We run holiday workshops for children at a science museum, and each session opens with a demonstration at a table.
We need a cardboard animatronic dragon for it, which the children can watch, touch and later program.

1. We need one this year. Our own exhibits workshop, card modellers by trade, will build it. They stock card only as solid sheet, up to 5 mm, and can't pay for tooling for a single piece.
2. It is a seated dragon with wings, legs, tail and a horned head. It must read as corrugated board, with ribs showing in places.
3. The head turns at least 40 degrees to each side and nods through at least 40 degrees. It gets from one side to the other within 1 second.
4. The mouth opens at least 45 mm at its tip. The eyes glow red, and the open mouth glows like fire.
5. The presenter works everything with one hand, by wire. Radio and phones are not allowed in the room.
6. It takes our classroom microcontroller card: 51.6 x 42 mm, 1.6 mm thick, 40 edge contacts at 1.27 mm. The card must pull out by hand, with its buttons and lamps facing up.
7. It runs for 2 hours at 6 V and about 3 W on the AA cells that we keep in stock.
8. In every pose it stays within 600 x 500 mm of table, controls included, and under a shelf 450 mm above the table.
9. It weighs no more than 1 kg with cells, so that one presenter can carry it with a bag in the other hand.
10. Children will touch it. A sideways push of 2 N on the nose must not break it.
11. The workshop must be able to replace a failed motor without cutting the card.
12. Material and bought parts should stay within 120 euros.

The designer's answer:

**What the brief asks of the neck**

1. The head hangs far from its supports, so it sets the loads. I allow 35 g for the head at 130 mm from the tilt axis and 25 g for the neck at 40 mm. With the neck down, the tilt axis holds 0.035 x 9.81 x 0.13 + 0.025 x 9.81 x 0.04 = 0.054 N m.
2. The 2 N push acts up to 245 mm from the tilt axis: 0.49 N m. That is nine times the working load, so touch sizes the joints, and motion sizes the motors.

**Corrugated board from a shop that has none**

3. The shop glues up its own board: a 0.4 mm liner, a 0.25 mm fluting at 8 mm pitch and a second liner, 4 mm in all. Solid 4 mm card is simpler, but shows no ribs and weighs over three times as much, since the glued board holds only about 1.1 mm of card. The chest and the neck's front leave one liner off, so their ribs show.
4. Curved skins whose smooth side shows are one cut of 0.7 mm card. Leg profiles and carton are 1 mm. Scraps that carry load are 3 or 5 mm.
5. The base is 404 x 316 x 7.6 mm, two flutings between three liners. At 0.7 g/cm3 it weighs about 160 g. In solid card it would weigh about 680 g and take the whole from 731 g to over 1.2 kg.

**A carton as the skeleton**

6. A folded carton, 170 x 110 x 85 mm, carries the body and the neck, and holds the spare leads. A frame of ribs would need many fitted joints for a single piece. Two 5 mm wedges lean the carton back by 10 degrees, which gives the seated pose. Body sides, chest, back strip, wings and tail are glued round it.

**Three motors, each at its own joint**

7. The alternative is to keep the jaw's motor in the body and pull a cord. The cord would cross two moving joints. A 9.6 g servo in the head costs only 0.0096 x 9.81 x 0.12 = 0.011 N m at the tilt axis, so the cord loses.
8. All three are 9 g hobby servos with their own gearbox and position sensor. I count on 0.09 N m, half the stall torque. The pan servo is the metal-geared kind of the same case size, about 4 g heavier, because a push on the nose can turn its gears backwards.

| Axis | Range | Needs | Has |
|---|---|---|---|
| Pan | 45 degrees each way | about 0.01 N m, for the lean and a 1 s sweep | 0.09 N m |
| Tilt | 25 forward, 20 back | 0.054 N m | 0.09 N m |
| Jaw | 0 to 35 degrees | 0.007 x 9.81 x 0.045 = 0.003 N m | 0.09 N m |

At 500 degrees a second the pan servo could cross its 90 degrees in 0.18 s, so it drives the neck directly and the program slows it.

**Holding a neck on a servo's shaft**

9. The pan servo hangs by its ears in the carton's top. Two 5 mm packers under the 1 mm top make a socket 11 mm deep round its case, which shares the neck's moment with the glued ears. With the neck back, the nose is 254 mm above the carton's top, so the push gives 0.51 N m. If the socket took it all, the pressure would reach about 6 x 510 / (7.8 x 11²) = 3.2 MPa at the end that the lead's notch narrows to 7.8 mm. What the packers' edges bear must be measured on a scrap.
10. Hot glue holds poorly on nylon horns. The pan and tilt horns each carry a 34 mm square plate of 3 mm card on two screws, and the glue joint is then card to card. The nose lies in line with the tilt plate's corner, where the push gives 1.41 x 490 / (34³ / 6) = 0.11 MPa, against roughly 0.3 MPa at which I expect card to split. Behind the plate, the wall's liner hangs on five glued crests 8 mm apart. The nose lies 33 degrees off square to them, so their ends carry about 490 x cos 33° / (34 x 40) + 6 x 490 x sin 33° / (5 x 34²) = 0.58 N/mm, over the 0.5 N/mm that I expect them to hold.
11. The tilt servo lies on a 5 mm shim on the pan plate. Its footprint there is about 23 mm square, so with the neck back the push gives 2 x 230 / (23³ / 6) = 0.23 MPa in that glue. Its horn drives the right neck wall only; the left wall has no pivot.

**Jaw, eyes and fire**

12. The jaw servo passes through the right head wall, with its tail behind a frill. A brass paper fastener in line with its shaft carries the other cheek. The 91 mm jaw opens 2 x 91 x sin 17.5° = 55 mm.
13. The eyes are 5 mm red lamps. A 10 mm yellow lamp lies on a mouth lining of 0.3 mm aluminium, which spreads its light. Its two wires run back inside the jaw's flutes.

**Control and supply**

14. A sprung thumb stick gives two axes for the neck and a press for jaw and fire, so one hand does it all.
15. An 88 x 56 mm board carries the card's edge socket, servo headers, terminals, a fused 6 V rail with a smaller resettable fuse for each servo, a 3.3 V regulator and a servo driver. The rail's fuse, the regulator and the driver aren't drawn in the model yet. Loose jumper wires on a breadboard would cost less, but would pull out when the card is changed. The board sits in a printed tray, which needs no tool. Hook-and-loop pads, 20 mm square and 3 mm thick, hold the tray, the cell box and the stick on the base; the stick pulls off into the hand.
16. Four AA cells give 6 V. At 3 W they supply 0.5 A, so 2 hours needs 1 Ah.

**Nine wires through a moving neck**

17. Nine wires leave the head: three for its servo and two for each lamp. A strap inside the nape holds them on the neck's centre plane, so neither wall sweeps over them. They make a slack loop behind the neck and enter the carton through an 18 mm hole. All 15 wires leave through a 26 x 8 mm slot below, and a second strap there takes any pull from outside.

**Making**

- Flat and creased card, and the aluminium lining: cut by laser, then folded or rolled. This needs no tool and holds the small holes that place parts.
- Fluting: formed hot, and trimmed where its outline is shaped.
- Tray: printed in PETG on its floor, without support.
- Controller board: FR4, etched and soldered.
- Bought: servos, horns, screws, lamps, fastener, stick, cell box, terminals, sockets, fuses and hook-and-loop tape.

**Assembly and service**

- Build the controller and cell pack first, and drive each servo to its middle before its horn goes on. With 20 teeth a horn sits within 9 degrees, and the program trims the rest.
- Laminate the boards with white glue; use hot glue for the rest.
- Build the head, then the neck on its right side. Strap the wires and close the left side.
- Fit packers, pan servo, plate, shim and tilt servo to the carton. The pan servo's metal shaft is threaded, so its horn goes on with the machine screw that it is sold with. Slide the neck on and drive its horn screw through a 5 mm hole in the right wall.
- Thread the leads, close the carton's end, then add the skins, base and legs. Press the controller, cell pack and stick onto their pads last.
- For service, that screw comes out and the neck lifts off. The tilt servo's glue is then in reach, with the pan horn's screw beneath it.

**Check against the brief**

1. One piece, solid card up to 5 mm: met. No tooling to pay for: met only if the workshop makes the fluting's former itself.
2. Dragon with ribs showing: met.
3. Turn 45 degrees each way and nod 45 degrees: to be tested on the built neck. The servos have the range, but I estimate the tightest neck clearance at only about 2 mm, which must be worked out over the whole range before card is cut. Side to side in 1 s: met by the servo's speed, 0.18 s.
4. Mouth 55 mm, over the 45 asked, red eyes, fire: met.
5. One hand, by wire: met, if the card's own radio stays off in its program.
6. Card: met; it pulls out of a matching socket, 40 ways at 1.27 mm, buttons up.
7. 6 V: met, by 4 x 1.5 V. 3 W: not shown; 0.5 A is my allowance, and must be measured at work. Two hours: to be tested, since about 1 Ah is all I expect from alkaline cells at this current. If they fall short, a second set of four must be added in parallel, with a diode in each set's lead so that neither charges the other.
8. Table 520 x 430 mm over the whole sweep, within 600 x 500; height 400 mm with the neck back, under 450: met.
9. Mass about 731 g, under 1 kg: met by estimate. Carrying it in one hand: met. Loose on the base, the controller, cell box and stick would slide off when it tips, so hook-and-loop pads hold all three, for about 2 g. The heaviest, the full cell box, pulls with 0.121 x 9.81 = 1.2 N on 8 cm2 of tape, or 0.15 N/cm2, against at least 1 N/cm2 that I expect it to hold.
10. 2 N on the nose: missed by the sum for the glued crests behind the tilt plate. A larger plate, or a pivot in the left wall, must relieve them; then to be tested. The tilt plate's glue has margin, but the tilt servo's glue on its shim has little, the plates' screws hold in only 1.5 mm of nylon, and the pan and tilt shafts are their joints' only bearings. With the neck down the pan servo gives way at 0.18 / 0.23 = 0.8 N, well short of 2 N, which turns its gears backwards. Plastic teeth could break there, so this servo has metal gears, and is a little heavier and dearer. The test must push it to the end of its travel with the neck back, and with the neck down until the neck strikes a wing, just past 45 degrees.
11. Motor change: to be tested. Pan and tilt need only heat and a screwdriver. The jaw servo's plug is inside the neck, whose left side must be warmed off.
12. Price: not costed, so 120 euros isn't shown; the parts must be priced before ordering. Hobby servos, card throughout, your own microcontroller card and the printed tray serve it.

One weak spot I don't accept: with only the rail's fuse, nothing cuts off a single stalled servo, and it can overheat inside the card. It draws about 0.67 A, a third of the 2 A that all three take at peak. So each servo header has its own resettable fuse, which carries 0.25 A and trips at 0.5 A. Holding the neck down takes about 0.67 x 0.054 / 0.18 = 0.2 A, which leaves little margin. To be tested before release: that the fuse trips on a held servo, with fresh and with part-used cells, and doesn't trip at work. Until then, switch off if the neck is held.

Weak spots that stay open: the jaw's horn is glued straight to its cheek: the working load is small, but a jammed jaw may break that joint, so it needs a screwed plate too. Each crown horn is glued over only about 7 mm, and needs a longer root. The controller's card overhangs the base by about 40 mm, so the base must reach out under it.

design.py (build123d, millimetres) builds the pieces and their assembly, and ends with product, the parts list, where each made piece names the folder of its shop programs. Its other words: bodies: what moves as one, the first standing still; joins: how the copies of a body hold; joints: a tree, each at 0 in the pose drawn; holds_by: the pair that keeps a setting, or hand, or load; flexible: thin and springy; cables: drawn only; order: each copy with the way it comes from, and how far; show: about six seconds of the product at work; in_place: wound, tied or threaded where it sits; yearly: how many are made in a year; spec: the ratings, loads, sizes and flows of such a product; drives: what moves each axis; tools: tool points with their payload. Part 1 of 2:

FILE: design.py
"""Cardboard animatronic dragon: three micro servos pan the neck, tilt it and open the jaw. It faces -x."""
from math import asin, atan2, cos, degrees, radians, sin, tan

from build123d import *


# Corrugated board, C flute. Card is stocked solid only, so a board whose flutes show is glued up from liner, hot-formed fluting and liner
BOARD, LINER, MEDIUM, FLUTE_PITCH = 4, 0.4, 0.25, 8
CORE = BOARD - 2 * LINER
CORE_CREST, RIB_CREST = 0.5, 1.2
PEELED, PROFILE_T = 0.7, 1
SOLID, PLATE_T = 5, 3  # solid card for the scraps that carry load: wedges, packers and shim; horn plates
REACH = 450  # longer than any piece

# An outline is a list of corners, (x, y) or (x, y, radius).
# Base: double wall
BASE_T = 2 * BOARD - LINER
BASE_L, BASE_W, BASE_CORNER = 404, 316, (-65, -218)

# Core carton, leaning back on two wedges; it is black all over, not only where it shows
CARTON_L, CARTON_W, CARTON_H, CARTON_T, CARTON_FOLD = 170, 110, 85, 1, 1
CARTON_FOOT, LEAN = (3, 49), 10
FLAP, GLUE_LINE = 14, 0.1
WIRE_HOLE, WIRE_IN, WIRE_SLOT, WIRE_OUT = 18, (66, 20), (26, 8), (76, -32)
STRAP_AT, STRAP_W, STRAP_FOOT, STRAP_RAMP = (76, -50), 8, 8, 4
WEDGE_FROM, WEDGE_L, WEDGE_Y = 42, 120, 20
WEDGE_TAB, WEDGE_TAB_X, TAB_PLAY = 20, 110, 0.2

# Body
BODY_Y = CARTON_W / 2 + BOARD
BODY_SIDE = [(2, 53), (-4, 91, 67), (10, 135, 30), (59, 143, 62), (135, 116, 150), (191, 106, 7), (176, 27)]
CHEST_HEM, CHEST_FLANKS = (3, 46), 23
BACK_FROM, WING_SLOT_END, SLOT_PLAY = 150, 153, 0.2

# Legs; the band runs from the toes over the shoulder and under the sole
LEG_W, SOLE = 27, BASE_T + PEELED
FORELEG = [(-8, SOLE), (2, 18, 15), (24, 28, 11), (22, 48, 29), (2, 85, 22), (18, 103, 25), (43, 113, 21), (63, 93, 39), (81, 57, 6), (61, 34, 60), (39, SOLE, 6), (0, SOLE)]
HIND_LEG = [(105, SOLE), (114, 17, 15), (137, 34, 6), (108, 56, 25), (112, 95, 23), (135, 107, 35), (170, 107, 26), (186, 84, 12), (176, 56, 20), (182, 35, 5), (167, SOLE, 4), (113, SOLE)]
TOE_PITCH, TOE_L, TOE_TIP = 12, 8, 1

# Wings: a web of one liner, and ribs of the whole board
WING_ROOT = (38, 82, 150)
WING_EDGE = [(38, 141), (60, 141, 8), (83, 163), (38, 206), (80, 226, 130), (183, 226, 170), (251, 186), (250, 183)]
WING_SCALLOPS = [(229, 179, 15), (234, 160), (232, 157), (203, 157, 13), (207, 139), (205, 136), (178, 139, 8), (181, 126), (179, 123), (160, 124, 12)]
WING_FINGERS = [(185, 215, 160), (125, 212), (180, 194, 200), (234, 160), (232, 157), (168, 196, 160), (113, 199), (160, 175, 200), (207, 139), (205, 136), (145, 179, 160), (103, 191),
                (140, 166, 200), (181, 126), (179, 123), (130, 166, 160), (87, 185), (106, 162)]

# Tail: a curved box between two boards that close toward the tip
TAIL_TIP_Y, TAIL_RISE, TAIL_TAPER, TAIL_TIP_H = -206, 14, 7, 5
TAIL_INNER = [(165, 198), (229, 191, 83), (321, 124, 68), (271, 29, 70), (232, 1)]
TAIL_OUTER = [(165, 231), (249, 215, 100), (339, 138, 79), (309, 30, 76), (234, -1)]
TAIL_PLAY = 0.4

# Micro servo, 9 g class, about its shaft; sizes of the SG90
SERVO_L, SERVO_W, SERVO_H, SERVO_NOSE = 23, 12.2, 22.7, 6
EAR_Z, EAR_T, EAR_SPAN, EAR_HOLES, EAR_HOLE = 16, 2.5, 32, 28, 2
TOWER_D, TOWER_Z, LEAD_Z = 11.8, 27, 4.5
SPLINE_D, SPLINE_TEETH, SHAFT_Z, SPLINE_Z = 4.8, 20, 21, 31
HORN_D, HORN_T, HUB_D, HUB_Z, HORN_Z, SCREW_Z = 20, 1.5, 7, 28, 33, 31.9
SCREW_D, SCREW_L, SCREW_HEAD, SCREW_HEAD_H, SCREW_ROOM = 2, 6, 3.8, 1.6, 4.6
SCREW_PILOT, SCREW_HOLE, SERVO_FIT, LEAD_NOTCH = 1.6, 2.2, 0.2, (4.4, 1.6)
HORN_HOLES, HORN_HOLE, HORN_CIRCLE = 8, 1.5, 15
PLATE_SCREW_L = 8  # the two mounting screws that a servo is sold with

# Zero: a servo's middle, at a pulse of 1.5 ms, is the neck facing forward (pan), the neck at tilt 0, and the jaw shut
PAN_BACK = CARTON_T + BOARD + SERVO_W / 2
PACKER, PACKERS = (30, CARTON_W - 2 * (CARTON_T + CARTON_FOLD)), 2
HORN_PLATE, SHIM, SHIM_AT = 34, (30, 23), (-2, 1.5)
HEAD_HOLE = SCREW_HEAD + TAB_PLAY  # over the heads of a plate's two screws, which place and clock what is glued on the plate
PAN, PAN_LIMIT = 34, 45
TILT, TILT_LIMITS = -10, (-25, 20)
GAPE, GAPE_LIMIT = 19, 35
TILT_H = HORN_Z - EAR_Z + PLATE_T + SOLID + SERVO_W / 2

# Neck, about the tilt axis
NECK_W, NECK_GRAIN = 60, 102
PINHOLE = 1  # marks the axis on the left side
ACCESS_HOLE = 5  # in the right side: the tilt horn's screw comes out through it, and the neck then lifts off
NECK_IN = NECK_W / 2 - BOARD
NECK_SIDE = [(-18, -39, 31), (-39, 22, 80), (-49, 69, 80), (-73, 117, 29), (-74, 145, 8), (-55, 154, 19), (-22, 121, 67), (-4, 47, 79), (24, 10, 14), (33, -15, 19)]
THROAT_FROM, THROAT_FLANKS, NAPE = 28, 32, (24, 199)
NAPE_STRAP_AT = 171  # along the nape

# Head, about the jaw axis, with the line of the mouth level
JAW_AXIS, HEAD_PITCH = (-83, 134), 20
NOSE, NOSE_Y, NOSE_TOP, LIP, SNOUT_SLOPE = -98, 9.5, 8, -10.5, 15
TEMPLE, BROW, CROWN_END, HEAD_END = -19, -30, 19, 34
CROWN_Z = NOSE_TOP + (BROW - NOSE) * tan(radians(SNOUT_SLOPE))
SNOUT_TAPER = degrees(atan2(NECK_IN - NOSE_Y, TEMPLE - NOSE))
CROWN = [(NOSE, LIP), (NOSE, NOSE_TOP, 1.5), (BROW, CROWN_Z, 20), (CROWN_END, CROWN_Z)]
HEAD_SIDE = [*CROWN, (CROWN_END, 14), (HEAD_END, 10), (HEAD_END, LIP)]
HEAD_PLAN = [(NOSE, -NOSE_Y), (TEMPLE, -NECK_IN, 30), (HEAD_END, -NECK_IN)]
EYE_ALONG, EYE_Z, EYE_HOLE, PIVOT_HOLE, HEAD_FLANKS = 59.7, 17, 5.1, 4.2, 32

# Frills and horns
FRILL_ALONG, FRILL_SPREAD, FRILL_TAB, FRILL_BACK = 68, 60, 5, 3.6
FRILL_ROOT = (3, 23)
FRILL = [(14, 38, 40), (36, 54), (41, 32, 22), (57, 21), (40, 7, 16), (45, -15), (11, -4, 30)]
CROWN_HORN = [(0, 5), (14, 6.5, 60), (68, 6.5, 200), (104, 0.5)]
CROWN_HORN_AT, CROWN_HORN_SPLAY, CROWN_HORN_RAMP = (-39, 15), 6, 6

# Jaw
JAW = [(-91, 9), (-35, 21, 40), (6, 21)]
FOIL, FOIL_END, FOIL_INSET, LIP_GAP = 0.3, -19, 1, 0.5  # foil of the thinnest sheet
JAW_TOP = LIP - LIP_GAP - FOIL
CHEEK = [(-17, JAW_TOP), (-17, JAW_TOP + 2), (-7, 9, 8), (10, 9, 8), (6, JAW_TOP + 2), (6, JAW_TOP)]
CHEEK_GAP, CHEEK_FOOT, JAW_SLOT, JAW_SLOT_X = 1, 9, (12, 2.4), -10
FIRE_D, FIRE_L, FIRE_X, FIRE_FLAT = 10, 13.5, -25, 5.1
LEG_PITCH, LED_LEG = 2.54, 4  # the lamps' legs are clipped, and their wires soldered on
FASTENER_HEAD, PRONG_W, PRONG_T, PRONG_L = 8, 3.6, 0.4, 7

# Hook-and-loop pads under the controller, the cell box and the stick
TAPE_W, TAPE_T = 20, 3

# Controller, about the middle of its board; its pads hold it at the base's edge
PCB_L, PCB_W, PCB_T, PCB_R, PCB_Z = 88, 56, 1.6, 2, 5
CONTROLLER_AT, CONTROLLER_TURN = (36, -195), 31
TRAY_WALL, TRAY_FLOOR, TRAY_PLAY, TRAY_LEDGE, TRAY_RIM, TRAY_LIP = 1.6, 1.2, 0.3, 1.5, 1.2, 13
BOARD_SCREWS, BOSS_D, LEAD_IN = [(-26, 10), (-26, -10), (40, 24)], 5.5, 0.4  # the bosses and the first two screws
WAY, TERMINAL_W, TERMINAL_H, TERMINAL_Y, ENTRY_Z = 3.96, 10, 9, 22, 4
LAMP_WAYS, LAMP_X, COLOUR_WAYS, COLOUR_X, SENSOR_X = 6, 20.5, 8, -9.5, -7.5
SENSOR_PINS = [pin for port in (3, 2, 1) for pin in ("GND", "VSENSE", f"SENSE{port}")]
EXPANSION_W, EXPANSION_L, EXPANSION_H, EXPANSION_X = 11.1, 18, 11.5, 19  # 4P4C modular socket
EXPANSION_PEGS, PEG_HOLE, MODULAR_PLUG = [(EXPANSION_X + s * 3.75, 7.9 - PCB_W / 2) for s in (-1, 1)], 3.2, (7.8, 6.8)
PIN, HEADER_X, HEADER_YS, HEADER_H, PLUG_H = 2.54, 37, (15, 8, 1, -6), 2.5, 14  # 0.1 inch servo headers
POST, POST_L, CONTACT_GRIP = 0.64, 6, 0.02
FUSE, FUSE_X = (3.2, 1.6, 1), 29  # size 1206, one beside each servo header
JACK_L, JACK_W, JACK_H, JACK_Y, JACK_Z = 14, 9, 11, -16, 6.5  # 5.5 x 2.1 barrel socket
JACK_PINS, JACK_HOLE = [(13.7, 0), (7.7, 0), (10.7, 4.7)], 1.6
BARREL_D, BARREL_L, BARREL_GRIP = 5.5, 9, 22
BUZZER_D, BUZZER_H, BUZZER_X = 12, 6.5, -19
SOCKET_X, SOCKET_L, SOCKET_H, SLOT_Z, SLOT_DEPTH = -50, 16, 8, 3, 7.5  # micro:bit edge connector, 40 ways at 1.27
CARD_L, CARD_W = 42, 51.6

# Cell box, and the thumb stick, which is held in the hand and here lies on the base
BOX_L, BOX_W, BOX_H, BOX_WALL, BOX_AT = 69, 64, 19, 1.5, (184, -184)
CELL_D, CELL_L, CELL_BAY, CELL_PITCH, CELL_X = 14.3, 50.3, 14.7, 15.4, -4.5  # AA, IEC LR6
LID_SCREW_X = 29
STICK_AT, STICK_BOARD, STICK_PIVOT, STICK_SWING = (150, -118), (34, 26), 8, 20
# The stick's pins in the order of the KY-023 module, each with its wire's colour and its way on the sensor terminal; ground and supply come from port 1
STICK_PINS = {"GND": ("black", SENSOR_PINS.index("SENSE1") - 2), "VCC": ("red", SENSOR_PINS.index("SENSE1") - 1),
              "VRx": ("blue", SENSOR_PINS.index("SENSE1")), "VRy": ("yellow", SENSOR_PINS.index("SENSE2")), "SW": ("green", SENSOR_PINS.index("SENSE3"))}
STICK_WAYS, SENSOR_WAYS = len(STICK_PINS), len(SENSOR_PINS)
WIRES, WIRE, CORE_PITCH, TAG, COUPLER = 15, 1.2, 1.3, (14, 22), (30, 8, 4)


# ---- Lines, strips and flutes

def left(way):
    return Vector(-way.Y, way.X)


def course(corners, closed=False):
    """Lines and arcs through the corners, in order."""
    points, spans = [Vector(*c[:2]) for c in corners], []
    for k, (corner, p) in enumerate(zip(corners, points)):
        if len(corner) < 3 or not closed and k in (0, len(points) - 1):
            spans.append((p, None, p))
            continue
        a, b = (p - points[k - 1]).normalized(), (points[(k + 1) % len(points)] - p).normalized()
        half = radians(a.get_angle(b)) / 2
        run, rise = corner[2] * tan(half), corner[2] * (1 / cos(half) - 1)
        spans.append((p - a * run, p + (b - a).normalized() * rise, p + b * run))
    edges = []
    for k, (start, middle, end) in enumerate(spans):
        if middle is not None:
            edges.append(Edge.make_three_point_arc(start, middle, end))
        if closed or k < len(spans) - 1:
            edges.append(Edge.make_line(end, spans[(k + 1) % len(spans)][0]))
    return edges


def shape(corners):
    """The face inside an outline, looking up."""
    face = Face(Wire(course(corners, closed=True)))
    return face if face.normal_at().Z > 0 else -face


def both_sides(half):
    return [*half, *[(c[0], -c[1], *c[2:]) for c in reversed(half)]]


def along(edges, distance):
    """Point and heading at a distance along a course."""
    for edge in edges:
        if distance <= edge.length + 1e-6:
            return edge @ (distance / edge.length), edge % (distance / edge.length)
        distance -= edge.length
    raise ValueError("past the end of the course")


def stretch(edges, start, end=REACH * 2):
    """The part of a course between two distances."""
    kept = []
    for edge in edges:
        a, b = max(start / edge.length, 0), min(end / edge.length, 1)
        if a < b:
            kept.append(edge.trim(a, b))
        start, end = start - edge.length, end - edge.length
    return kept


def beside(edges, offset):
    """A course moved to its left."""
    rows = [[e @ t + left(e % t) * offset for t in (0, 0.5, 1)] for e in edges]
    return [Edge.make_line(a, c) if e.geom_type == GeomType.LINE else Edge.make_three_point_arc(a, b, c) for e, (a, b, c) in zip(edges, rows)]


def between(one, other):
    return Face(Wire([*one, Edge.make_line(one[-1] @ 1, other[-1] @ 1), *other[::-1], Edge.make_line(other[0] @ 0, one[0] @ 0)]))


def strip(edges, near, far):
    """The section of a sheet that lies between two offsets to the left of a course."""
    return between(beside(edges, near), beside(edges, far))


def flutes(edges, near, first, flanks, crest=CORE_CREST):
    """The section of a fluting that follows a course: its first trough lies at the distance first, on the offset near."""
    radius, centres = crest + MEDIUM / 2, []
    for k in range(flanks + 1):
        point, heading = along(edges, first + k * FLUTE_PITCH / 2)
        centres.append(point + left(heading) * (near + (CORE - crest - MEDIUM if k % 2 else crest + MEDIUM)))
    lines = []
    for k, (a, b) in enumerate(zip(centres, centres[1:])):
        side = 1 if k % 2 else -1
        heading = (b - a).normalized().rotate(Axis.Z, -side * degrees(asin(2 * radius / (b - a).length)))
        lines.append(Edge.make_line(a + left(heading) * side * radius, b - left(heading) * side * radius))
    wave = [lines[0]]
    for line in lines[1:]:
        wave += [Edge.make_tangent_arc(wave[-1] @ 1, wave[-1] % 1, line @ 0), line]
    return strip(wave, -MEDIUM / 2, MEDIUM / 2)


def flat_flutes(outline, turn=0, troughs=0):
    """An upright section of flat fluting, wide enough for an outline; the waves run at the angle turn, with a trough at the distance troughs."""
    box = outline.rotate(Axis.Z, -turn).bounding_box()
    start = troughs + FLUTE_PITCH * ((box.min.X - troughs) // FLUTE_PITCH - 1)
    flanks = int((box.max.X - start) / (FLUTE_PITCH / 2)) + 3
    return Rot(0, 0, turn) * (Plane.XZ * flutes(course([(start, 0), (start + 2 * REACH, 0)]), 0, 0, flanks))


def liner(outline, thickness=LINER):
    with BuildPart() as part:
        extrude(outline, thickness, dir=(0, 0, 1))
    return part.part


def fluting(outline, turn=0, troughs=0):
    with BuildPart() as part:
        extrude(flat_flutes(outline, turn, troughs), REACH, both=True)
        extrude(outline, 2 * BOARD, both=True, mode=Mode.INTERSECT)
    return part.part


def across(section, width):
    """A side-view section, drawn out evenly to both sides."""
    with BuildPart() as part:
        extrude(Plane.XZ * section, width / 2, both=True)
    return part.part


def upright(frame, y):
    """The place of a flat piece that stands along a frame's x and z, from y toward -y."""
    return frame * Pos(0, y, 0) * Rot(90, 0, 0)


def spot(frame, *point):
    return [round(v, 3) for v in (frame * Pos(*point)).position]


def way(frame, *direction):
    return [round(v, 5) for v in ((frame * Pos(*direction)).position - frame.position).normalized()]


# ---- Frames

GROUND = Location()
CARTON = Pos(CARTON_FOOT[0], 0, CARTON_FOOT[1]) * Rot(0, LEAN, 0)
DECK = CARTON * Pos(PAN_BACK, 0, CARTON_H)
TURRET = DECK * Rot(0, 0, PAN) * Pos(0, 0, TILT_H)
NECK = TURRET * Rot(0, TILT, 0)
HEAD = NECK * Pos(JAW_AXIS[0], 0, JAW_AXIS[1]) * Rot(0, HEAD_PITCH, 0)
CHIN = HEAD * Rot(0, -GAPE, 0)
TAIL = Pos(0, TAIL_TIP_Y, BASE_T + TAIL_TIP_H / 2 + PEELED + LINER) * Rot(TAIL_RISE, 0, 0)
TAIL_TOP, TAIL_BOTTOM = (Pos(0, 0, s * TAIL_TIP_H / 2) * Rot(s * TAIL_TAPER, 0, 0) for s in (1, -1))
RUMP = TAIL.inverse() * CARTON * Pos(CARTON_L, 0, 0) * Rot(0, 90, 0)
SNOUT = Pos(NOSE, -NOSE_Y, 0) * Rot(0, 0, -SNOUT_TAPER)
TRAY = Pos(*CONTROLLER_AT, BASE_T + TAPE_T) * Rot(0, 0, CONTROLLER_TURN)
PCB_TOP = TRAY * Pos(0, 0, PCB_Z + PCB_T)
CELL_BOX = Pos(*BOX_AT, BASE_T + TAPE_T)
STICK = Pos(*STICK_AT, BASE_T + TAPE_T)


def deck_height(x):
    """The height of the carton's top."""
    return CARTON_FOOT[1] + CARTON_H / cos(radians(LEAN)) - (x - CARTON_FOOT[0]) * tan(radians(LEAN))


# ---- Base, wedges and carton

def base_outline():
    with BuildSketch() as sketch:
        Rectangle(BASE_L, BASE_W, align=Align.MIN)
    return sketch.sketch


def make_base_liner():
    return liner(base_outline())


def make_base_fluting():
    with BuildPart() as part:
        extrude(Plane.YZ * flutes(course([(0, 0), (BASE_W, 0)]), 0, 0, 2 * BASE_W // FLUTE_PITCH), BASE_L, dir=(1, 0, 0))
    return part.part


def make_wedge():
    """Its tab goes into a slot in the carton's floor."""
    front, back = WEDGE_FROM, WEDGE_FROM + WEDGE_L
    belly = [(x, deck_height(x) - CARTON_H / cos(radians(LEAN))) for x in (back, front)]
    tab = [spot(CARTON, WEDGE_TAB_X + s * WEDGE_TAB / 2, 0, z)[::2] for s, z in ((1, 0), (1, CARTON_T), (-1, CARTON_T), (-1, 0))]
    return liner(shape([(front, BASE_T), (back, BASE_T), belly[0], *tab, belly[1]]), SOLID)


def servo_window():
    """About the carton's front edge: the pan servo's case, and a notch that lets its lead pass."""
    with BuildSketch() as sketch:
        with Locations((PAN_BACK, SERVO_L / 2 - SERVO_NOSE)):
            Rectangle(SERVO_W + SERVO_FIT, SERVO_L + SERVO_FIT)
        with Locations((PAN_BACK, -SERVO_NOSE)):
            Rectangle(*LEAD_NOTCH, align=(Align.CENTER, Align.MAX))
    return sketch.sketch


def make_carton():
    """One blank: a sleeve with a glue flap, and a front end that tucks in."""
    y, fold, tuck = CARTON_W / 2, CARTON_FOLD + CARTON_T, CARTON_T + GLUE_LINE
    sleeve = course([(y, fold), (y, CARTON_H, fold), (-y, CARTON_H, fold), (-y, 0, fold), (y - tuck, 0, fold), (y - tuck, FLAP)])
    front = course([(FLAP, CARTON_H), (0, CARTON_H, fold), (0, tuck, fold), (FLAP, tuck)])
    with BuildPart() as part:
        extrude(Plane.YZ.offset(fold + CARTON_T) * strip(sleeve, 0, CARTON_T), CARTON_L - 2 * (fold + CARTON_T), dir=(1, 0, 0))
        extrude(Plane.XZ * strip(front, 0, CARTON_T), y - fold - 2 * tuck, both=True)
        with BuildSketch(Plane.XY.offset(CARTON_H)):
            add(servo_window())
            with Locations(WIRE_IN):
                Circle(WIRE_HOLE / 2)
        extrude(amount=-CARTON_T, mode=Mode.SUBTRACT)
        with BuildSketch():
            with Locations(WIRE_OUT):
                SlotOverall(*WIRE_SLOT)
            with Locations((WEDGE_TAB_X, 0)), GridLocations(0, 2 * WEDGE_Y, 1, 2):
                Rectangle(WEDGE_TAB + TAB_PLAY, SOLID + TAB_PLAY)
        extrude(amount=CARTON_T, mode=Mode.SUBTRACT)
    return part.part


def make_carton_end():
    """The rear end tucks into the sleeve once the packers and the wires are in"""
    fold, tuck = CARTON_FOLD + CARTON_T, CARTON_T + GLUE_LINE
    end = course([(CARTON_L - FLAP, tuck), (CARTON_L, tuck, fold), (CARTON_L, CARTON_H - tuck, fold), (CARTON_L - FLAP, CARTON_H - tuck)])
    return across(strip(end, 0, CARTON_T), CARTON_W - 2 * (fold + 2 * tuck))


def make_servo_packer():
    """Glued flat under the carton's top from wall to wall. Two make a socket round the pan servo's case, which takes the neck's moment by pressure."""
    with BuildPart() as part:
        with BuildSketch():
            with Locations((CARTON_T + CARTON_FOLD, 0)):
                Rectangle(*PACKER, align=(Align.MIN, Align.CENTER))
            add(servo_window(), mode=Mode.SUBTRACT)
        extrude(amount=SOLID)
    return part.part


def make_wire_strap():
    """Glued down over the wires, under the belly and inside the nape, so that a pull on them ends here."""
    x = WIRES * CORE_PITCH / 2 + 1
    half = [(x, WIRE, 3), (x + STRAP_RAMP, 0, 3), (x + STRAP_RAMP + STRAP_FOOT, 0)]
    return across(strip(course([(-c[0], *c[1:]) for c in reversed(half)] + half), 0, PEELED), STRAP_W)


# ---- Body

def make_body_side_liner():
    return liner(shape(BODY_SIDE))


def make_body_side_fluting():
    return fluting(shape(BODY_SIDE), -LEAN)


def chest_course():
    hem = Vector(*BODY_SIDE[0]) + (Vector(*BODY_SIDE[0]) - Vector(*BODY_SIDE[1][:2])).normalized() * (BODY_SIDE[0][1] - CHEST_HEM[1])
    return course([(hem.X, hem.Y), *BODY_SIDE[1:4]])


def make_chest_liner():
    return across(strip(stretch(chest_course(), 0, CHEST_FLANKS * FLUTE_PITCH / 2), 0, LINER), 2 * BODY_Y)


def make_chest_fluting():
    return across(flutes(chest_course(), LINER, 0, CHEST_FLANKS, RIB_CREST), 2 * BODY_Y)


def make_back_strip():
    """Slotted for the wings and pierced for the tail."""
    (top_x, top_z, _), (low_x, low_z) = BODY_SIDE[-2:]
    rump = Plane((low_x, 0, low_z), x_dir=(0, 1, 0), z_dir=(top_z - low_z, 0, low_x - top_x))
    root = (TAIL * tail_room()).intersect(Face.make_rect(REACH / 2, REACH / 2, rump)).faces()[0]
    with BuildPart() as part:
        extrude(Plane.XZ * strip(stretch(course(BODY_SIDE), BACK_FROM), 0, PEELED), BODY_Y, both=True)
        with BuildSketch(), Locations(*[(0, s * (BODY_Y - 1.5 * BOARD)) for s in (1, -1)]):
            Rectangle(2 * WING_SLOT_END, BOARD + 2 * SLOT_PLAY)
        extrude(amount=REACH, mode=Mode.SUBTRACT)
        extrude(Face(root.outer_wire().offset_2d(TAIL_PLAY + PEELED, kind=Kind.INTERSECTION)), CARTON_T, both=True, mode=Mode.SUBTRACT)
    return part.part


# ---- Legs

def leg_outline(leg):
    return shape(leg[:-1])


def leg_band(leg):
    """The strip round a leg, with three toes cut in its end."""
    edges = course(leg)
    toe, heading = along(edges, 0)
    instep = Plane((toe.X, 0, toe.Y), x_dir=(heading.X, 0, heading.Y), z_dir=(-heading.Y, 0, heading.X))
    gap = (TOE_PITCH - TOE_TIP) / 2
    with BuildPart() as part:
        extrude(Plane.XZ * strip(edges, 0, PEELED), LEG_W / 2, both=True)
        with BuildSketch(instep), GridLocations(0, TOE_PITCH, 1, 2):
            Polygon((0, -gap), (TOE_L, 0), (0, gap), align=None)
        extrude(amount=2 * PEELED, both=True, mode=Mode.SUBTRACT)
    return part.part


def make_foreleg_profile():
    return liner(leg_outline(FORELEG), PROFILE_T)


def make_foreleg_band():
    return leg_band(FORELEG)


def make_hind_leg_profile():
    return liner(leg_outline(HIND_LEG), PROFILE_T)


def make_hind_leg_band():
    return leg_band(HIND_LEG)


# ---- Wings

def wing_outline(trailing, root_end):
    return shape([(WING_ROOT[0], deck_height(WING_ROOT[0])), *WING_EDGE, *trailing, (root_end, deck_height(root_end))])


def make_wing_web():
    return liner(wing_outline(WING_SCALLOPS, WING_ROOT[2]))


def make_wing_rib_fluting():
    return fluting(wing_outline(WING_FINGERS, WING_ROOT[1]), troughs=WING_ROOT[0])


def make_wing_rib_liner():
    return liner(wing_outline(WING_FINGERS, WING_ROOT[1]))


# ---- Tail

def tail_plan(stretched=1):
    return between(*(course([(c[0], c[1] * stretched, *c[2:]) for c in side]) for side in (TAIL_INNER, TAIL_OUTER)))


def tail_block(section):
    """A plan section, cut off by the tail's top and bottom and by the carton's end."""
    with BuildPart() as part:
        extrude(section, CARTON_H, both=True)
        split(bisect_by=Plane(TAIL_TOP), keep=Keep.BOTTOM)
        split(bisect_by=Plane(TAIL_BOTTOM), keep=Keep.TOP)
        split(bisect_by=Plane(RUMP), keep=Keep.TOP)
    return part.part


def tail_room():
    return tail_block(tail_plan())


def make_tail_inner_side():
    return tail_block(strip(course(TAIL_INNER), 0, PEELED))


def make_tail_outer_side():
    return tail_block(strip(course(TAIL_OUTER), -PEELED, 0))


def tail_cover(face, lift):
    """The top or the bottom, which laps over the sides."""
    with BuildPart() as part:
        extrude(tail_plan(1 / cos(radians(TAIL_TAPER))), PEELED, dir=(0, 0, 1))
        split(bisect_by=Plane((face * Pos(0, 0, lift)).inverse() * RUMP).offset(GLUE_LINE), keep=Keep.TOP)
    return part.part


def make_tail_top():
    return tail_cover(TAIL_TOP, 0)


def make_tail_bottom():
    return tail_cover(TAIL_BOTTOM, -PEELED)


# ---- Neck

def neck_outline(hole, heads=0):
    """With a hole on the tilt axis, and two for the heads of the horn plate's screws."""
    with BuildSketch() as sketch:
        add(shape(NECK_SIDE))
        Circle(hole / 2, mode=Mode.SUBTRACT)
        if heads:
            with GridLocations(0, HORN_CIRCLE, 1, 2):
                Circle(heads / 2, mode=Mode.SUBTRACT)
    return sketch.sketch


def make_neck_side_liner():
    return liner(neck_outline(PINHOLE))


def make_neck_access_liner():
    return liner(neck_outline(ACCESS_HOLE))


def make_neck_horn_liner():
    """The right side's inner liner, which the horn plate is glued to."""
    return liner(neck_outline(ACCESS_HOLE, HEAD_HOLE))


def make_neck_side_fluting():
    """It clears the screws' heads widely, so that only the liner places them; both sides take the same"""
    return fluting(neck_outline(ACCESS_HOLE, ACCESS_HOLE), NECK_GRAIN, FLUTE_PITCH / 2)


def throat_course():
    return stretch(course(NECK_SIDE[:4]), THROAT_FROM)


def make_neck_front_liner():
    return across(strip(stretch(throat_course(), 0, THROAT_FLANKS * FLUTE_PITCH / 2), 0, LINER), NECK_W)


def make_neck_front_fluting():
    return across(flutes(throat_course(), LINER, 0, THROAT_FLANKS, RIB_CREST), NECK_W)


def nape_course():
    return course(NECK_SIDE[4:] + NECK_SIDE[:1])


def make_neck_back():
    return across(strip(stretch(nape_course(), *NAPE), 0, PEELED), NECK_W)


def make_horn_plate():
    """Screwed to the pan or the tilt horn, so that no glue has to hold on nylon. On the neck's side it spreads the load over five crests of the fluting."""
    with BuildPart() as part:
        with BuildSketch():
            RectangleRounded(HORN_PLATE, HORN_PLATE, 4)
            Circle(ACCESS_HOLE / 2, mode=Mode.SUBTRACT)
            with GridLocations(HORN_CIRCLE, 0, 2, 1):
                Circle(SCREW_HOLE / 2, mode=Mode.SUBTRACT)
        extrude(amount=PLATE_T)
    return part.part


def make_shim():
    """It lifts the tilt servo over the screws' heads; three of its edges are flush with the servo's case."""
    with BuildPart() as part:
        with BuildSketch():
            with Locations(SHIM_AT):
                RectangleRounded(*SHIM, 2)
            SlotCenterToCenter(HORN_CIRCLE, HEAD_HOLE, mode=Mode.SUBTRACT)
        extrude(amount=SOLID)
    return part.part


# ---- Head

def head_ply(section, right, is_fluting=False):
    """One ply of a side wall, with the eye's hole, and the servo's window on the right or the pivot's hole on the left."""
    with BuildPart() as part:
        extrude(section, CARTON_H, both=True)
        extrude(Plane.XZ * shape(HEAD_SIDE), NECK_W, both=True, mode=Mode.INTERSECT)
        with Locations(upright(SNOUT, 0) * Pos(EYE_ALONG, EYE_Z)):
            Cylinder(EYE_HOLE / 2, 3 * BOARD, mode=Mode.SUBTRACT)
        with BuildSketch(Plane.XZ):
            if right:
                with Locations((0, -SERVO_NOSE - SERVO_FIT / 2)):
                    Rectangle(SERVO_W + SERVO_FIT, CARTON_H if is_fluting else SERVO_L + SERVO_FIT, align=(Align.CENTER, Align.MIN))
            else:
                Circle(PIVOT_HOLE / 2)
        extrude(amount=NECK_W, mode=Mode.SUBTRACT)
        if right:
            mirror(about=Plane.XZ, mode=Mode.REPLACE)
    return part.part


def head_liner(offset, right):
    return head_ply(strip(course(HEAD_PLAN), offset, offset + LINER), right)


def head_fluting(right):
    return head_ply(flutes(course(HEAD_PLAN), LINER, EYE_ALONG % FLUTE_PITCH, HEAD_FLANKS), right, True)


def make_left_head_outer_liner():
    return head_liner(0, False)


def make_left_head_fluting():
    return head_fluting(False)


def make_left_head_inner_liner():
    return head_liner(BOARD - LINER, False)


def make_right_head_outer_liner():
    return head_liner(0, True)


def make_right_head_fluting():
    return head_fluting(True)


def make_right_head_inner_liner():
    return head_liner(BOARD - LINER, True)


def make_crown():
    """Nose, snout and crown in one strip."""
    with BuildPart() as part:
        extrude(Plane.XZ * strip(course(CROWN), 0, PEELED), NECK_W, both=True)
        extrude(shape(both_sides([(NOSE - BOARD, -NOSE_Y), *HEAD_PLAN])), CARTON_H, both=True, mode=Mode.INTERSECT)
    return part.part


def frill_outline(start):
    with BuildSketch() as sketch:
        add(shape([(-FLAP, FRILL_ROOT[0]), (-FLAP, FRILL_ROOT[1]), (1, FRILL_ROOT[1]), *FRILL, (1, FRILL_ROOT[0])]))
        with Locations((start, 0)):
            Rectangle(REACH, REACH, align=(Align.MIN, Align.CENTER), mode=Mode.INTERSECT)
    return sketch.sketch


def frill_face(right):
    """The front liner, creased to a tab that is glued behind the eye."""
    crease = radians(FRILL_SPREAD - SNOUT_TAPER)
    fold = course([(-FRILL_TAB * cos(crease), FRILL_TAB * sin(crease)), (0, 0, 1), (CARTON_H, 0)])
    with BuildPart() as part:
        extrude(Plane.XZ * strip(fold, 0, LINER), CARTON_H, both=True)
        extrude(frill_outline(-FLAP), FLAP, both=True, mode=Mode.INTERSECT)
        if right:
            mirror(about=Plane.XY, mode=Mode.REPLACE)
    return part.part


def make_left_frill_face():
    return frill_face(False)


def make_right_frill_face():
    return frill_face(True)


def make_frill_fluting():
    return fluting(frill_outline(FRILL_BACK), troughs=FRILL_BACK)


def make_frill_back_liner():
    return liner(frill_outline(FRILL_BACK))


def make_crown_horn_top_liner():
    """Its root is pinched down to the crown."""
    ramp = course([(-CROWN_HORN_RAMP, 0), (-1, BOARD - LINER, 2), (REACH, BOARD - LINER)])
    with BuildPart() as part:
        extrude(Plane.XZ * strip(ramp, 0, LINER), FLAP, both=True)
        extrude(shape(both_sides([(-FLAP, CROWN_HORN[0][1]), *CROWN_HORN])), FLAP, both=True, mode=Mode.INTERSECT)
    return part.part


def make_crown_horn_fluting():
    return fluting(shape(both_sides(CROWN_HORN)), 90)


def make_crown_horn_bottom_liner():
    return liner(shape(both_sides(CROWN_HORN)))


# ---- Jaw

def make_jaw_bottom_liner():
    return liner(shape(both_sides(JAW)))


def make_jaw_fluting():
    return fluting(shape(both_sides(JAW)), 90, FLUTE_PITCH / 2)


def make_jaw_top_liner():
    """Two slots lead the fire lamp's wires into the flutes."""
    with BuildPart() as part:
        with BuildSketch():
            add(shape(both_sides(JAW)))
            with Locations((JAW_SLOT_X, 0)), GridLocations(0, FLUTE_PITCH, 1, 2):
                SlotOverall(*JAW_SLOT, mode=Mode.SUBTRACT)
        extrude(amount=LINER)
    return part.part


def make_mouth_foil():
    """Its edge stays inside the jaw's, out of a finger's way."""
    (tip_x, tip_y), (x, y, radius), _ = JAW
    return liner(shape(both_sides([(tip_x + FOIL_INSET, tip_y - FOIL_INSET), (x, y - FOIL_INSET, radius), (FOIL_END, y - FOIL_INSET)])), FOIL)


def cheek_outline():
    with BuildSketch() as sketch:
        add(shape(CHEEK))
        Circle(PIVOT_HOLE / 2, mode=Mode.SUBTRACT)
    return sketch.sketch


def make_cheek_liner():
    return liner(cheek_outline())


def make_cheek_foot_liner():
    """Creased to a foot, which is glued flat on the jaw and carries the servo's torque."""
    fold = course([(FLAP, LINER), (JAW_TOP, LINER, 1.2), (JAW_TOP, -CHEEK_FOOT)])
    with BuildPart() as part:
        extrude(Plane.YZ * strip(fold, 0, LINER), CARTON_H, both=True)
        extrude(cheek_outline(), FLAP, both=True, mode=Mode.INTERSECT)
    return part.part


def make_cheek_fluting():
    return fluting(cheek_outline())


# ---- Servos, lamps and fasteners, all bought

def make_servo_case():
    middle = SERVO_L / 2 - SERVO_NOSE
    with BuildPart() as part:
        with BuildSketch(), Locations((middle, 0)):
            RectangleRounded(SERVO_L, SERVO_W, 0.6)
        extrude(amount=SERVO_H)
        with BuildSketch(Plane.XY.offset(EAR_Z)), Locations((middle, 0)):
            RectangleRounded(EAR_SPAN, SERVO_W, 1)
            with GridLocations(EAR_HOLES, 0, 2, 1):
                Circle(EAR_HOLE / 2, mode=Mode.SUBTRACT)
        extrude(amount=EAR_T)
        with BuildSketch(Plane.XY.offset(SERVO_H)):
            Circle(TOWER_D / 2)
            with Locations((TOWER_D / 2, 0)):
                Circle(TOWER_D / 4)
        extrude(amount=TOWER_Z - SERVO_H)
        with Locations((0, 0, TOWER_Z)):
            Hole(SPLINE_D / 2 + 0.03, TOWER_Z - SHAFT_Z + 0.1)
    return part.part


def spline():
    radii = [SPLINE_D / 2 - 0.2 * (k % 2) for k in range(2 * SPLINE_TEETH)]
    return shape([(r * cos(radians(180 * k / SPLINE_TEETH)), r * sin(radians(180 * k / SPLINE_TEETH))) for k, r in enumerate(radii)])


def make_servo_output():
    with BuildPart() as part:
        with BuildSketch(Plane.XY.offset(SHAFT_Z)):
            Circle(SPLINE_D / 2)
        extrude(amount=HUB_Z - SHAFT_Z)
        extrude(Plane.XY.offset(HUB_Z) * spline(), SPLINE_Z - HUB_Z)
        with Locations((0, 0, SPLINE_Z)):
            Hole(SCREW_PILOT / 2, SCREW_L + 1)
    return part.part


def make_servo_horn():
    with BuildPart() as part:
        with BuildSketch(Plane.XY.offset(HORN_Z)):
            Circle(HORN_D / 2)
            with PolarLocations(HORN_CIRCLE / 2, HORN_HOLES):
                Circle(HORN_HOLE / 2, mode=Mode.SUBTRACT)
        extrude(amount=-HORN_T)
        with BuildSketch(Plane.XY.offset(HUB_Z)):
            Circle(HUB_D / 2)
        extrude(amount=HORN_Z - HUB_Z)
        extrude(Plane.XY.offset(HUB_Z) * spline(), SPLINE_Z - HUB_Z, mode=Mode.SUBTRACT)
        with Locations((0, 0, HORN_Z)):
            CounterBoreHole(SCREW_HOLE / 2, SCREW_ROOM / 2, HORN_Z - SCREW_Z)
    return part.part


def make_screw(length=SCREW_L):
    with BuildPart() as part:
        with BuildSketch(Plane.XZ):
            Polygon((0, -length), (0.2, -length), (SCREW_D / 2, 1.6 - length), (SCREW_D / 2, 0), (SCREW_HEAD / 2, 0), (SCREW_HEAD / 2, 1), (1.3, SCREW_HEAD_H), (0, SCREW_HEAD_H), align=None)
        revolve(axis=Axis.Z)
        with BuildSketch(Plane.XY.offset(SCREW_HEAD_H)):
            Rectangle(2, 0.5)
            Rectangle(0.5, 2)
        extrude(amount=-0.9, mode=Mode.SUBTRACT)
    return part.part


def make_paper_fastener():
    """The jaw's second pivot. Its head and its prongs, spread behind the cheek, keep it in with end play; it is free to turn."""
    grip = 2 * BOARD + CHEEK_GAP + 0.3
    with BuildPart() as part:
        with BuildSketch(Plane.XZ):
            add(shape([(0, 0), (FASTENER_HEAD / 2, 0), (FASTENER_HEAD / 2, 1.8, 1.5), (0, 1.8)]))
        revolve(axis=Axis.Z)
        extrude(Plane.XZ * strip(course([(0, 0), (0, -grip - PRONG_T, 2 * PRONG_T), (PRONG_L, -grip - PRONG_T)]), 0, PRONG_T), PRONG_W / 2, both=True)
        mirror(about=Plane.YZ)
    return part.part


def lamp(diameter, length, flange, flange_t):
    with BuildPart() as part:
        Cylinder(flange / 2, flange_t, align=(Align.CENTER, Align.CENTER, Align.MIN))
        Cylinder(diameter / 2, length - diameter / 2, align=(Align.CENTER, Align.CENTER, Align.MIN))
        with Locations((0, 0, length - diameter / 2)):
            Sphere(diameter / 2)
        with BuildSketch(), GridLocations(LEG_PITCH, 0, 2, 1):
            Rectangle(0.5, 0.5)
        extrude(amount=-LED_LEG)
    return part.part


def make_eye_lamp():
    return lamp(5, 8.6, 5.8, 1)


def make_fire_lamp():
    with BuildPart() as part:
        add(lamp(FIRE_D, FIRE_L, FIRE_D + 1, 2))
        split(bisect_by=Plane.XZ.offset(FIRE_FLAT), keep=Keep.BOTTOM)
    return part.part


# ---- Controller

def make_controller_board():
    with BuildPart() as part:
        with BuildSketch():
            RectangleRounded(PCB_L, PCB_W, PCB_R)
            with Locations(*[(PCB_L / 2 - x, JACK_Y + y) for x, y in JACK_PINS]):
                Circle(JACK_HOLE / 2, mode=Mode.SUBTRACT)
            with Locations(*EXPANSION_PEGS):
                Circle(PEG_HOLE / 2, mode=Mode.SUBTRACT)
            with Locations(*BOARD_SCREWS):
                Circle(SCREW_HOLE / 2, mode=Mode.SUBTRACT)
        extrude(amount=PCB_T)
    return part.part


def make_controller_tray():
    """The board lies in a rebate, and is screwed to three bosses; a lip runs on under the edge socket and the card."""
    length, width, top = PCB_L + 2 * TRAY_PLAY, PCB_W + 2 * TRAY_PLAY, PCB_Z + TRAY_RIM
    with BuildPart() as part:
        with BuildSketch(), Locations((-TRAY_LIP / 2, 0)):
            RectangleRounded(length + 2 * TRAY_WALL + TRAY_LIP, width + 2 * TRAY_WALL, PCB_R + TRAY_WALL)
        extrude(amount=top)
        with BuildSketch(Plane.XY.offset(PCB_Z)):
            RectangleRounded(length, width, PCB_R)
        extrude(amount=PCB_T, mode=Mode.SUBTRACT)
        chamfer(part.edges().group_by(Axis.Z)[-1], LEAD_IN)
        with BuildSketch(Plane.XY.offset(TRAY_FLOOR)):
            RectangleRounded(length - 2 * TRAY_LEDGE, width - 2 * TRAY_LEDGE, PCB_R)
            with Locations((-(length + TRAY_LIP + TRAY_WALL) / 2, 0)):
                RectangleRounded(TRAY_LIP - TRAY_WALL, width, PCB_R)
            with Locations(*BOARD_SCREWS):
                Circle(BOSS_D / 2, mode=Mode.SUBTRACT)
        extrude(amount=top, mode=Mode.SUBTRACT)
        with Locations(*[(x, y, PCB_Z) for x, y in BOARD_SCREWS]):
            CounterSinkHole(SCREW_PILOT / 2, SCREW_PILOT / 2 + LEAD_IN, counter_sink_angle=90)
    return part.part


def terminal(ways):
    """A spring terminal row; the wires go in from +y."""
    with BuildPart() as part:
        with BuildSketch(Plane.YZ):
            Polygon((-TERMINAL_W / 2, 0), (TERMINAL_W / 2, 0), (TERMINAL_W / 2, TERMINAL_H - 2), (TERMINAL_W / 2 - 3, TERMINAL_H), (-TERMINAL_W / 2, TERMINAL_H), align=None)
        extrude(amount=(ways * WAY + 1.5) / 2, both=True)
        with BuildSketch(Plane.XY.offset(TERMINAL_H)), Locations((0, -1.5)), GridLocations(WAY, 0, ways, 1):
            Rectangle(WAY - 1.2, 5)
        extrude(amount=1.5)
        with BuildSketch(Plane.XZ.offset(-TERMINAL_W / 2)), Locations((0, ENTRY_Z)), GridLocations(WAY, 0, ways, 1):
            Circle(1)
        extrude(amount=TERMINAL_W / 2, mode=Mode.SUBTRACT)
    return part.part


def make_servo_header():
    with BuildPart() as part:
        Box(3 * PIN, PIN, HEADER_H, align=(Align.CENTER, Align.CENTER, Align.MIN))
        with BuildSketch(), GridLocations(PIN, 0, 3, 1):
            Rectangle(POST - CONTACT_GRIP, POST - CONTACT_GRIP)
        extrude(amount=HEADER_H, mode=Mode.SUBTRACT)
    return part.part


def make_header_post():
    """Its tail in the board is left off"""
    with BuildPart() as part:
        Box(POST, POST, HEADER_H + POST_L, align=(Align.CENTER, Align.CENTER, Align.MIN))
        chamfer(part.edges().group_by(Axis.Z)[-1], POST / 4)
    return part.part


def make_servo_fuse():
    with BuildPart() as part:
        Box(*FUSE, align=(Align.CENTER, Align.CENTER, Align.MIN))
    return part.part


def plug(ways):
    """A crimp housing at 0.1 inch, for bare posts. It has no key: with plus in the middle, a servo takes no harm if it is turned round."""
    with BuildPart() as part:
        Box(ways * PIN + 0.2, PIN + 0.1, PLUG_H, align=(Align.CENTER, Align.CENTER, Align.MIN))
        chamfer(part.edges().filter_by(Axis.Z).group_by(Axis.Y)[-1], 0.6)
        with BuildSketch(), GridLocations(PIN, 0, ways, 1):
            Rectangle(POST - CONTACT_GRIP, POST - CONTACT_GRIP)
        extrude(amount=POST_L, mode=Mode.SUBTRACT)
        with Locations((0, 0, PLUG_H)), GridLocations(PIN, 0, ways, 1):
            Hole(WIRE / 2 + 0.2, PLUG_H - POST_L)
    return part.part


def make_power_socket():
    with BuildPart() as part:
        Box(JACK_L, JACK_W, JACK_H, align=(Align.MAX, Align.CENTER, Align.MIN))
        with BuildSketch(Plane.YZ), Locations((0, JACK_Z)):
            Circle((BARREL_D - CONTACT_GRIP) / 2)
            Circle(1, mode=Mode.SUBTRACT)
        extrude(amount=-BARREL_L, mode=Mode.SUBTRACT)
    return part.part


def make_power_plug():
    with BuildPart() as part:
        with BuildSketch():
            Polygon((0, 0), (BARREL_GRIP, 0), (BARREL_GRIP, 2.5), (BARREL_GRIP - 8, 4.5), (0, 4.5), (0, BARREL_D / 2), (-BARREL_L, BARREL_D / 2), (-BARREL_L, 1.05), (0, 1.05), align=None)
        revolve(axis=Axis.X)
    return part.part


def make_expansion_socket():
    """Its mouth faces -y, with the notch for the plug's latch on top."""
    with BuildPart() as part:
        Box(EXPANSION_W, EXPANSION_L, EXPANSION_H, align=(Align.CENTER, Align.MIN, Align.MIN))
        with BuildSketch(Plane.XZ), Locations((0, EXPANSION_H / 2 - 0.5)):
            Rectangle(*MODULAR_PLUG)
            Rectangle(MODULAR_PLUG[0] / 2, EXPANSION_H / 2 - 0.5, align=(Align.CENTER, Align.MIN))
        extrude(amount=-EXPANSION_L * 2 / 3, mode=Mode.SUBTRACT)
    return part.part


def make_buzzer():
    with BuildPart() as part:
        Cylinder(BUZZER_D / 2, BUZZER_H, align=(Align.CENTER, Align.CENTER, Align.MIN))
        with Locations((0, 0, BUZZER_H)):
            Hole(1, 2)
    return part.part


def make_edge_socket():
    with BuildPart() as part:
        Box(SOCKET_L, PCB_W, SOCKET_H, align=(Align.MIN, Align.CENTER, Align.MIN))
        with Locations((0, 0, SLOT_Z)):
            Box(SLOT_DEPTH, CARD_W + 0.2, PCB_T - CONTACT_GRIP, align=(Align.MIN, Align.CENTER, Align.MIN), mode=Mode.SUBTRACT)
    return part.part


def make_microcontroller():
    """The card with its two buttons and 25 lamps up, and its USB and battery sockets below."""
    with BuildPart() as part:
        with BuildSketch():
            add(shape(both_sides([(0, CARD_W / 2), (-CARD_L, CARD_W / 2, 4)])))
            with Locations((-SLOT_DEPTH - 2.5, 0)), GridLocations(0, 11, 1, 5):
                Circle(2, mode=Mode.SUBTRACT)
        extrude(amount=PCB_T)
        with BuildSketch(Plane.XY.offset(PCB_T)), Locations((-23, 0)), GridLocations(4, 4, 5, 5):
            Rectangle(1.6, 0.8)
        extrude(amount=0.6)
        with Locations((-23, 0, PCB_T)), GridLocations(0, 40, 1, 2):
            Box(6, 6, 3, align=(Align.CENTER, Align.CENTER, Align.MIN))
            Cylinder(1.7, 4.3, align=(Align.CENTER, Align.CENTER, Align.MIN))
        with Locations((2 - CARD_L, 0, 0)):
            Box(6, 7.5, 2.8, align=(Align.CENTER, Align.CENTER, Align.MAX))
        with Locations((3 - CARD_L, -18, 0)):
            Box(7, 8, 5.5, align=(Align.CENTER, Align.CENTER, Align.MAX))
    return part.part


# ---- Cell box, thumb stick and the fittings of the leads, all bought

def make_cell_box():
    """Four troughs with a contact at each end, and the lid's screw beyond them; the switch's slider is drawn fixed"""
    with BuildPart() as part:
        with BuildSketch():
            RectangleRounded(BOX_L, BOX_W, 2)
        extrude(amount=BOX_H - BOX_WALL)
        with BuildSketch(Plane.XY.offset(BOX_WALL)), Locations((CELL_X, 0)), GridLocations(0, CELL_PITCH, 1, 4):
            Rectangle(CELL_L + 6, CELL_BAY)
        extrude(amount=BOX_H, mode=Mode.SUBTRACT)
        with Locations((CELL_X, 0, BOX_WALL + CELL_D / 2)), GridLocations(CELL_L + 3, CELL_PITCH, 2, 4):
            Cylinder(2.5, 3, rotation=(0, 90, 0))
        with Locations((LID_SCREW_X, 0, BOX_H - BOX_WALL)):
            Hole(SCREW_PILOT / 2, SCREW_L)
        with Locations((LID_SCREW_X, -BOX_W / 3, BOX_H - BOX_WALL)):
            Box(3, 4, 3, align=(Align.CENTER, Align.CENTER, Align.MIN))
    return part.part


def make_cell_box_lid():
    with BuildPart() as part:
        with BuildSketch():
            RectangleRounded(BOX_L, BOX_W, 2)
            with Locations((LID_SCREW_X, 0)):
                Circle(SCREW_HOLE / 2, mode=Mode.SUBTRACT)
            with Locations((LID_SCREW_X, 1.5 - BOX_W / 3)):
                Rectangle(3.6, 8, mode=Mode.SUBTRACT)
        extrude(amount=BOX_WALL)
    return part.part


def make_cell():
    with BuildPart() as part:
        Cylinder(CELL_D / 2, CELL_L - 1.2, align=(Align.CENTER, Align.CENTER, Align.MIN))
        chamfer(part.edges().filter_by(GeomType.CIRCLE), 0.4)
        Cylinder(2.55, CELL_L, align=(Align.CENTER, Align.CENTER, Align.MIN))
    return part.part


def make_stick_module():
    """Board, gimbal, two potentiometers, push switch and angled pins."""
    with BuildPart() as part:
        with BuildSketch():
            RectangleRounded(*STICK_BOARD, 1.5)
            with GridLocations(STICK_BOARD[0] - 7, STICK_BOARD[1] - 6, 2, 2):
                Circle(1.5, mode=Mode.SUBTRACT)
        extrude(amount=PCB_T)
        with BuildSketch(Plane.XY.offset(PCB_T)):
            RectangleRounded(16, 16, 2)
            with Locations((-9, 0)):
                Rectangle(4, 9)
            with Locations((0, 9)):
                Rectangle(9, 4)
        extrude(amount=STICK_PIVOT + 3 - PCB_T)
        with Locations((0, -10, PCB_T)):
            Box(6, 5, 4, align=(Align.CENTER, Align.CENTER, Align.MIN))
        with Locations((-STICK_BOARD[0] / 2, 0, PCB_T)):
            Box(PIN, STICK_WAYS * PIN, PIN, align=(Align.MIN, Align.CENTER, Align.MIN))
        with BuildSketch(Plane.YZ.offset(-STICK_BOARD[0] / 2)), Locations((0, PCB_T + PIN / 2)), GridLocations(PIN, 0, STICK_WAYS, 1):
            Rectangle(POST, POST)
        extrude(amount=-POST_L)
        with Locations((0, 0, STICK_PIVOT)):
            Sphere(4.05, mode=Mode.SUBTRACT)
            mouth = 1.5 / cos(radians(STICK_SWING))
            Cone(mouth, mouth + 4 * tan(radians(STICK_SWING)), 4, align=(Align.CENTER, Align.CENTER, Align.MIN), mode=Mode.SUBTRACT)
    return part.part


def make_stick_knob():
    """Ball, stem, skirt and thumb pad, about the pivot."""
    with BuildPart() as part:
        with Locations((0, 0, 0)):
            Sphere(13.6)
            Sphere(12.6, mode=Mode.SUBTRACT)
        split(bisect_by=Plane.XY.offset(4))
        Sphere(4)
        Cylinder(1.5, 13, align=(Align.CENTER, Align.CENTER, Align.MIN))
        with BuildSketch(Plane.XZ):
            add(shape([(0, 12.8), (4.5, 12.8), (4.5, 18, 1), (10, 19, 1.5), (10, 23, 1.5), (0, 24)]))
        revolve(axis=Axis.Z)
    return part.part

def make_tape_pad():
    """Hook and loop pressed together, drawn as one; each has its own adhesive back."""
    with BuildPart() as part:
        Box(TAPE_W, TAPE_W, TAPE_T, align=(Align.CENTER, Align.CENTER, Align.MIN))
    return part.part


def make_lead_coupler():
    """A servo's plug in the socket of its extension."""
    with BuildPart() as part:
        Box(*COUPLER)
        with Locations((COUPLER[0] / 4, 0, 0)):
            Box(COUPLER[0] / 2 + 2, COUPLER[1] + 2, COUPLER[2] + 1)
        with GridLocations(0, PIN, 1, 3):
            Cylinder(WIRE / 2 + 0.1, 2 * COUPLER[0], rotation=(0, 90, 0), mode=Mode.SUBTRACT)
    return part.part


def tag(wires):
    """A paper flag, folded round wires that lie side by side."""
    width = WIRE + (wires - 1) * CORE_PITCH
    with BuildPart() as part:
        with BuildSketch(Plane.YZ):
            RectangleRounded(width + 0.8, WIRE + 0.8, WIRE / 2 + 0.3)
            Rectangle(TAG[1], 0.4, align=(Align.MIN, Align.CENTER))
            RectangleRounded(width + 0.1, WIRE + 0.1, WIRE / 2, mode=Mode.SUBTRACT)
        extrude(amount=TAG[0] / 2, both=True)
    return part.part


# ---- Places

def liners(boards):
    return [at * Pos(0, 0, z) for at in boards for z in (0, BOARD - LINER)]


def cores(boards):
    return [at * Pos(0, 0, LINER) for at in boards]


BASE_PLIES = [Pos(*BASE_CORNER, k * (BOARD - LINER)) for k in range(3)]
WEDGES = [upright(GROUND, s * WEDGE_Y + SOLID / 2) for s in (-1, 1)]
BODY_SIDES = [upright(GROUND, BOARD - BODY_Y), upright(GROUND, BODY_Y)]
LEGS = [Pos(0, s * (BODY_Y + LEG_W / 2), 0) for s in (-1, 1)]
LEG_PROFILES = [upright(leg, y) for leg in LEGS for y in (LEG_W / 2, PROFILE_T - LEG_W / 2)]
WINGS = [upright(GROUND, 2 * BOARD - BODY_Y), upright(GROUND, BODY_Y - BOARD)]
WING_WEBS, WING_RIBS = liners(WINGS)[::3], liners(WINGS)[1:3]
NECK_SIDES = [upright(NECK, -NECK_IN), upright(NECK, NECK_W / 2)]
SERVO_CASES = [DECK * Rot(0, 0, 90) * Pos(0, 0, -EAR_Z), upright(TURRET * Rot(0, 0, 180), HORN_Z + PLATE_T - NECK_IN), upright(HEAD, NECK_IN + EAR_Z + EAR_T) * Rot(0, 0, 90)]
SERVO_SHAFTS = [case * Rot(0, 0, angle) for case, angle in zip(SERVO_CASES, (PAN, TILT, GAPE))]
SERVO_PACKERS = [CARTON * Pos(0, 0, CARTON_H - CARTON_T - (k + 1) * SOLID) for k in range(PACKERS)]
HORN_PLATES = [shaft * Pos(0, 0, HORN_Z) * Rot(0, 0, 90) for shaft in SERVO_SHAFTS[:2]]
JAW_BOARD = CHIN * Pos(0, 0, JAW_TOP - BOARD)
CHEEKS = [upright(CHIN, 2 * BOARD + CHEEK_GAP - NECK_IN), upright(CHIN, NECK_IN + EAR_Z + EAR_T - HORN_Z)]
FIRE = CHIN * Pos(FIRE_X, 0, JAW_TOP + FOIL + FIRE_FLAT) * Rot(0, -90, 0) * Rot(0, 0, -90)
SNOUT_SIDES = [(s, HEAD * Pos(NOSE, s * NOSE_Y, 0) * Rot(0, 0, s * SNOUT_TAPER)) for s in (-1, 1)]
EYES = [wall * Pos(EYE_ALONG, -s * (BOARD + 1), EYE_Z) * Rot(-s * 90, 0, 90) for s, wall in SNOUT_SIDES]
FRILL_FACES = [upright(wall * Pos(FRILL_ALONG, 0, 0) * Rot(0, 0, s * (FRILL_SPREAD - SNOUT_TAPER)), 0) for s, wall in SNOUT_SIDES]
FRILLS = [FRILL_FACES[0] * Pos(0, 0, LINER - BOARD), FRILL_FACES[1] * Pos(0, 0, -LINER)]
SNOUT_TOP = HEAD * Pos(NOSE, 0, NOSE_TOP) * Rot(0, -SNOUT_SLOPE, 0) * Pos((CROWN_HORN_AT[0] - NOSE) / cos(radians(SNOUT_SLOPE)), 0, PEELED)
CROWN_HORNS = [SNOUT_TOP * Pos(0, s * CROWN_HORN_AT[1], 0) * Rot(0, 0, s * CROWN_HORN_SPLAY) for s in (-1, 1)]
LAMP_TERMINAL, COLOUR_TERMINAL = (PCB_TOP * Pos(x, TERMINAL_Y, 0) for x in (LAMP_X, COLOUR_X))
SENSOR_TERMINAL = PCB_TOP * Pos(SENSOR_X, -TERMINAL_Y, 0) * Rot(0, 0, 180)
HEADERS = [PCB_TOP * Pos(HEADER_X, y, 0) for y in HEADER_YS]
JACK = PCB_TOP * Pos(PCB_L / 2, JACK_Y, 0)
EDGE_SOCKET = PCB_TOP * Pos(SOCKET_X, 0, 0)
CELLS = [CELL_BOX * Pos(CELL_X, (k - 1.5) * CELL_PITCH, BOX_WALL + CELL_D / 2) * Rot(0, 90 * (-1) ** k, 0) * Pos(0, 0, -CELL_L / 2) for k in range(4)]
STICK_PLUG = STICK * Pos(-STICK_BOARD[0] / 2, 0, PCB_T + PIN / 2) * Rot(0, -90, 0) * Rot(0, 0, -90)
TAPE_PADS = [frame * Pos(x, y, -TAPE_T) for frame, x, y in ((TRAY, -35, 15), (TRAY, 30, -15), (CELL_BOX, -20, 0), (CELL_BOX, 20, 0), (STICK, 0, 0))]
# The pan servo's coupler lies under it and follows it out through its window
COUPLERS = [CARTON * Pos(44, -12, 4), DECK * Pos(66, -8, 3), NECK * Pos(-40, 18, 76) * Rot(0, 68, 0)]
STRAP = Pos(*STRAP_AT, BASE_T)
NAPE_POINT, NAPE_HEADING = along(nape_course(), NAPE_STRAP_AT)
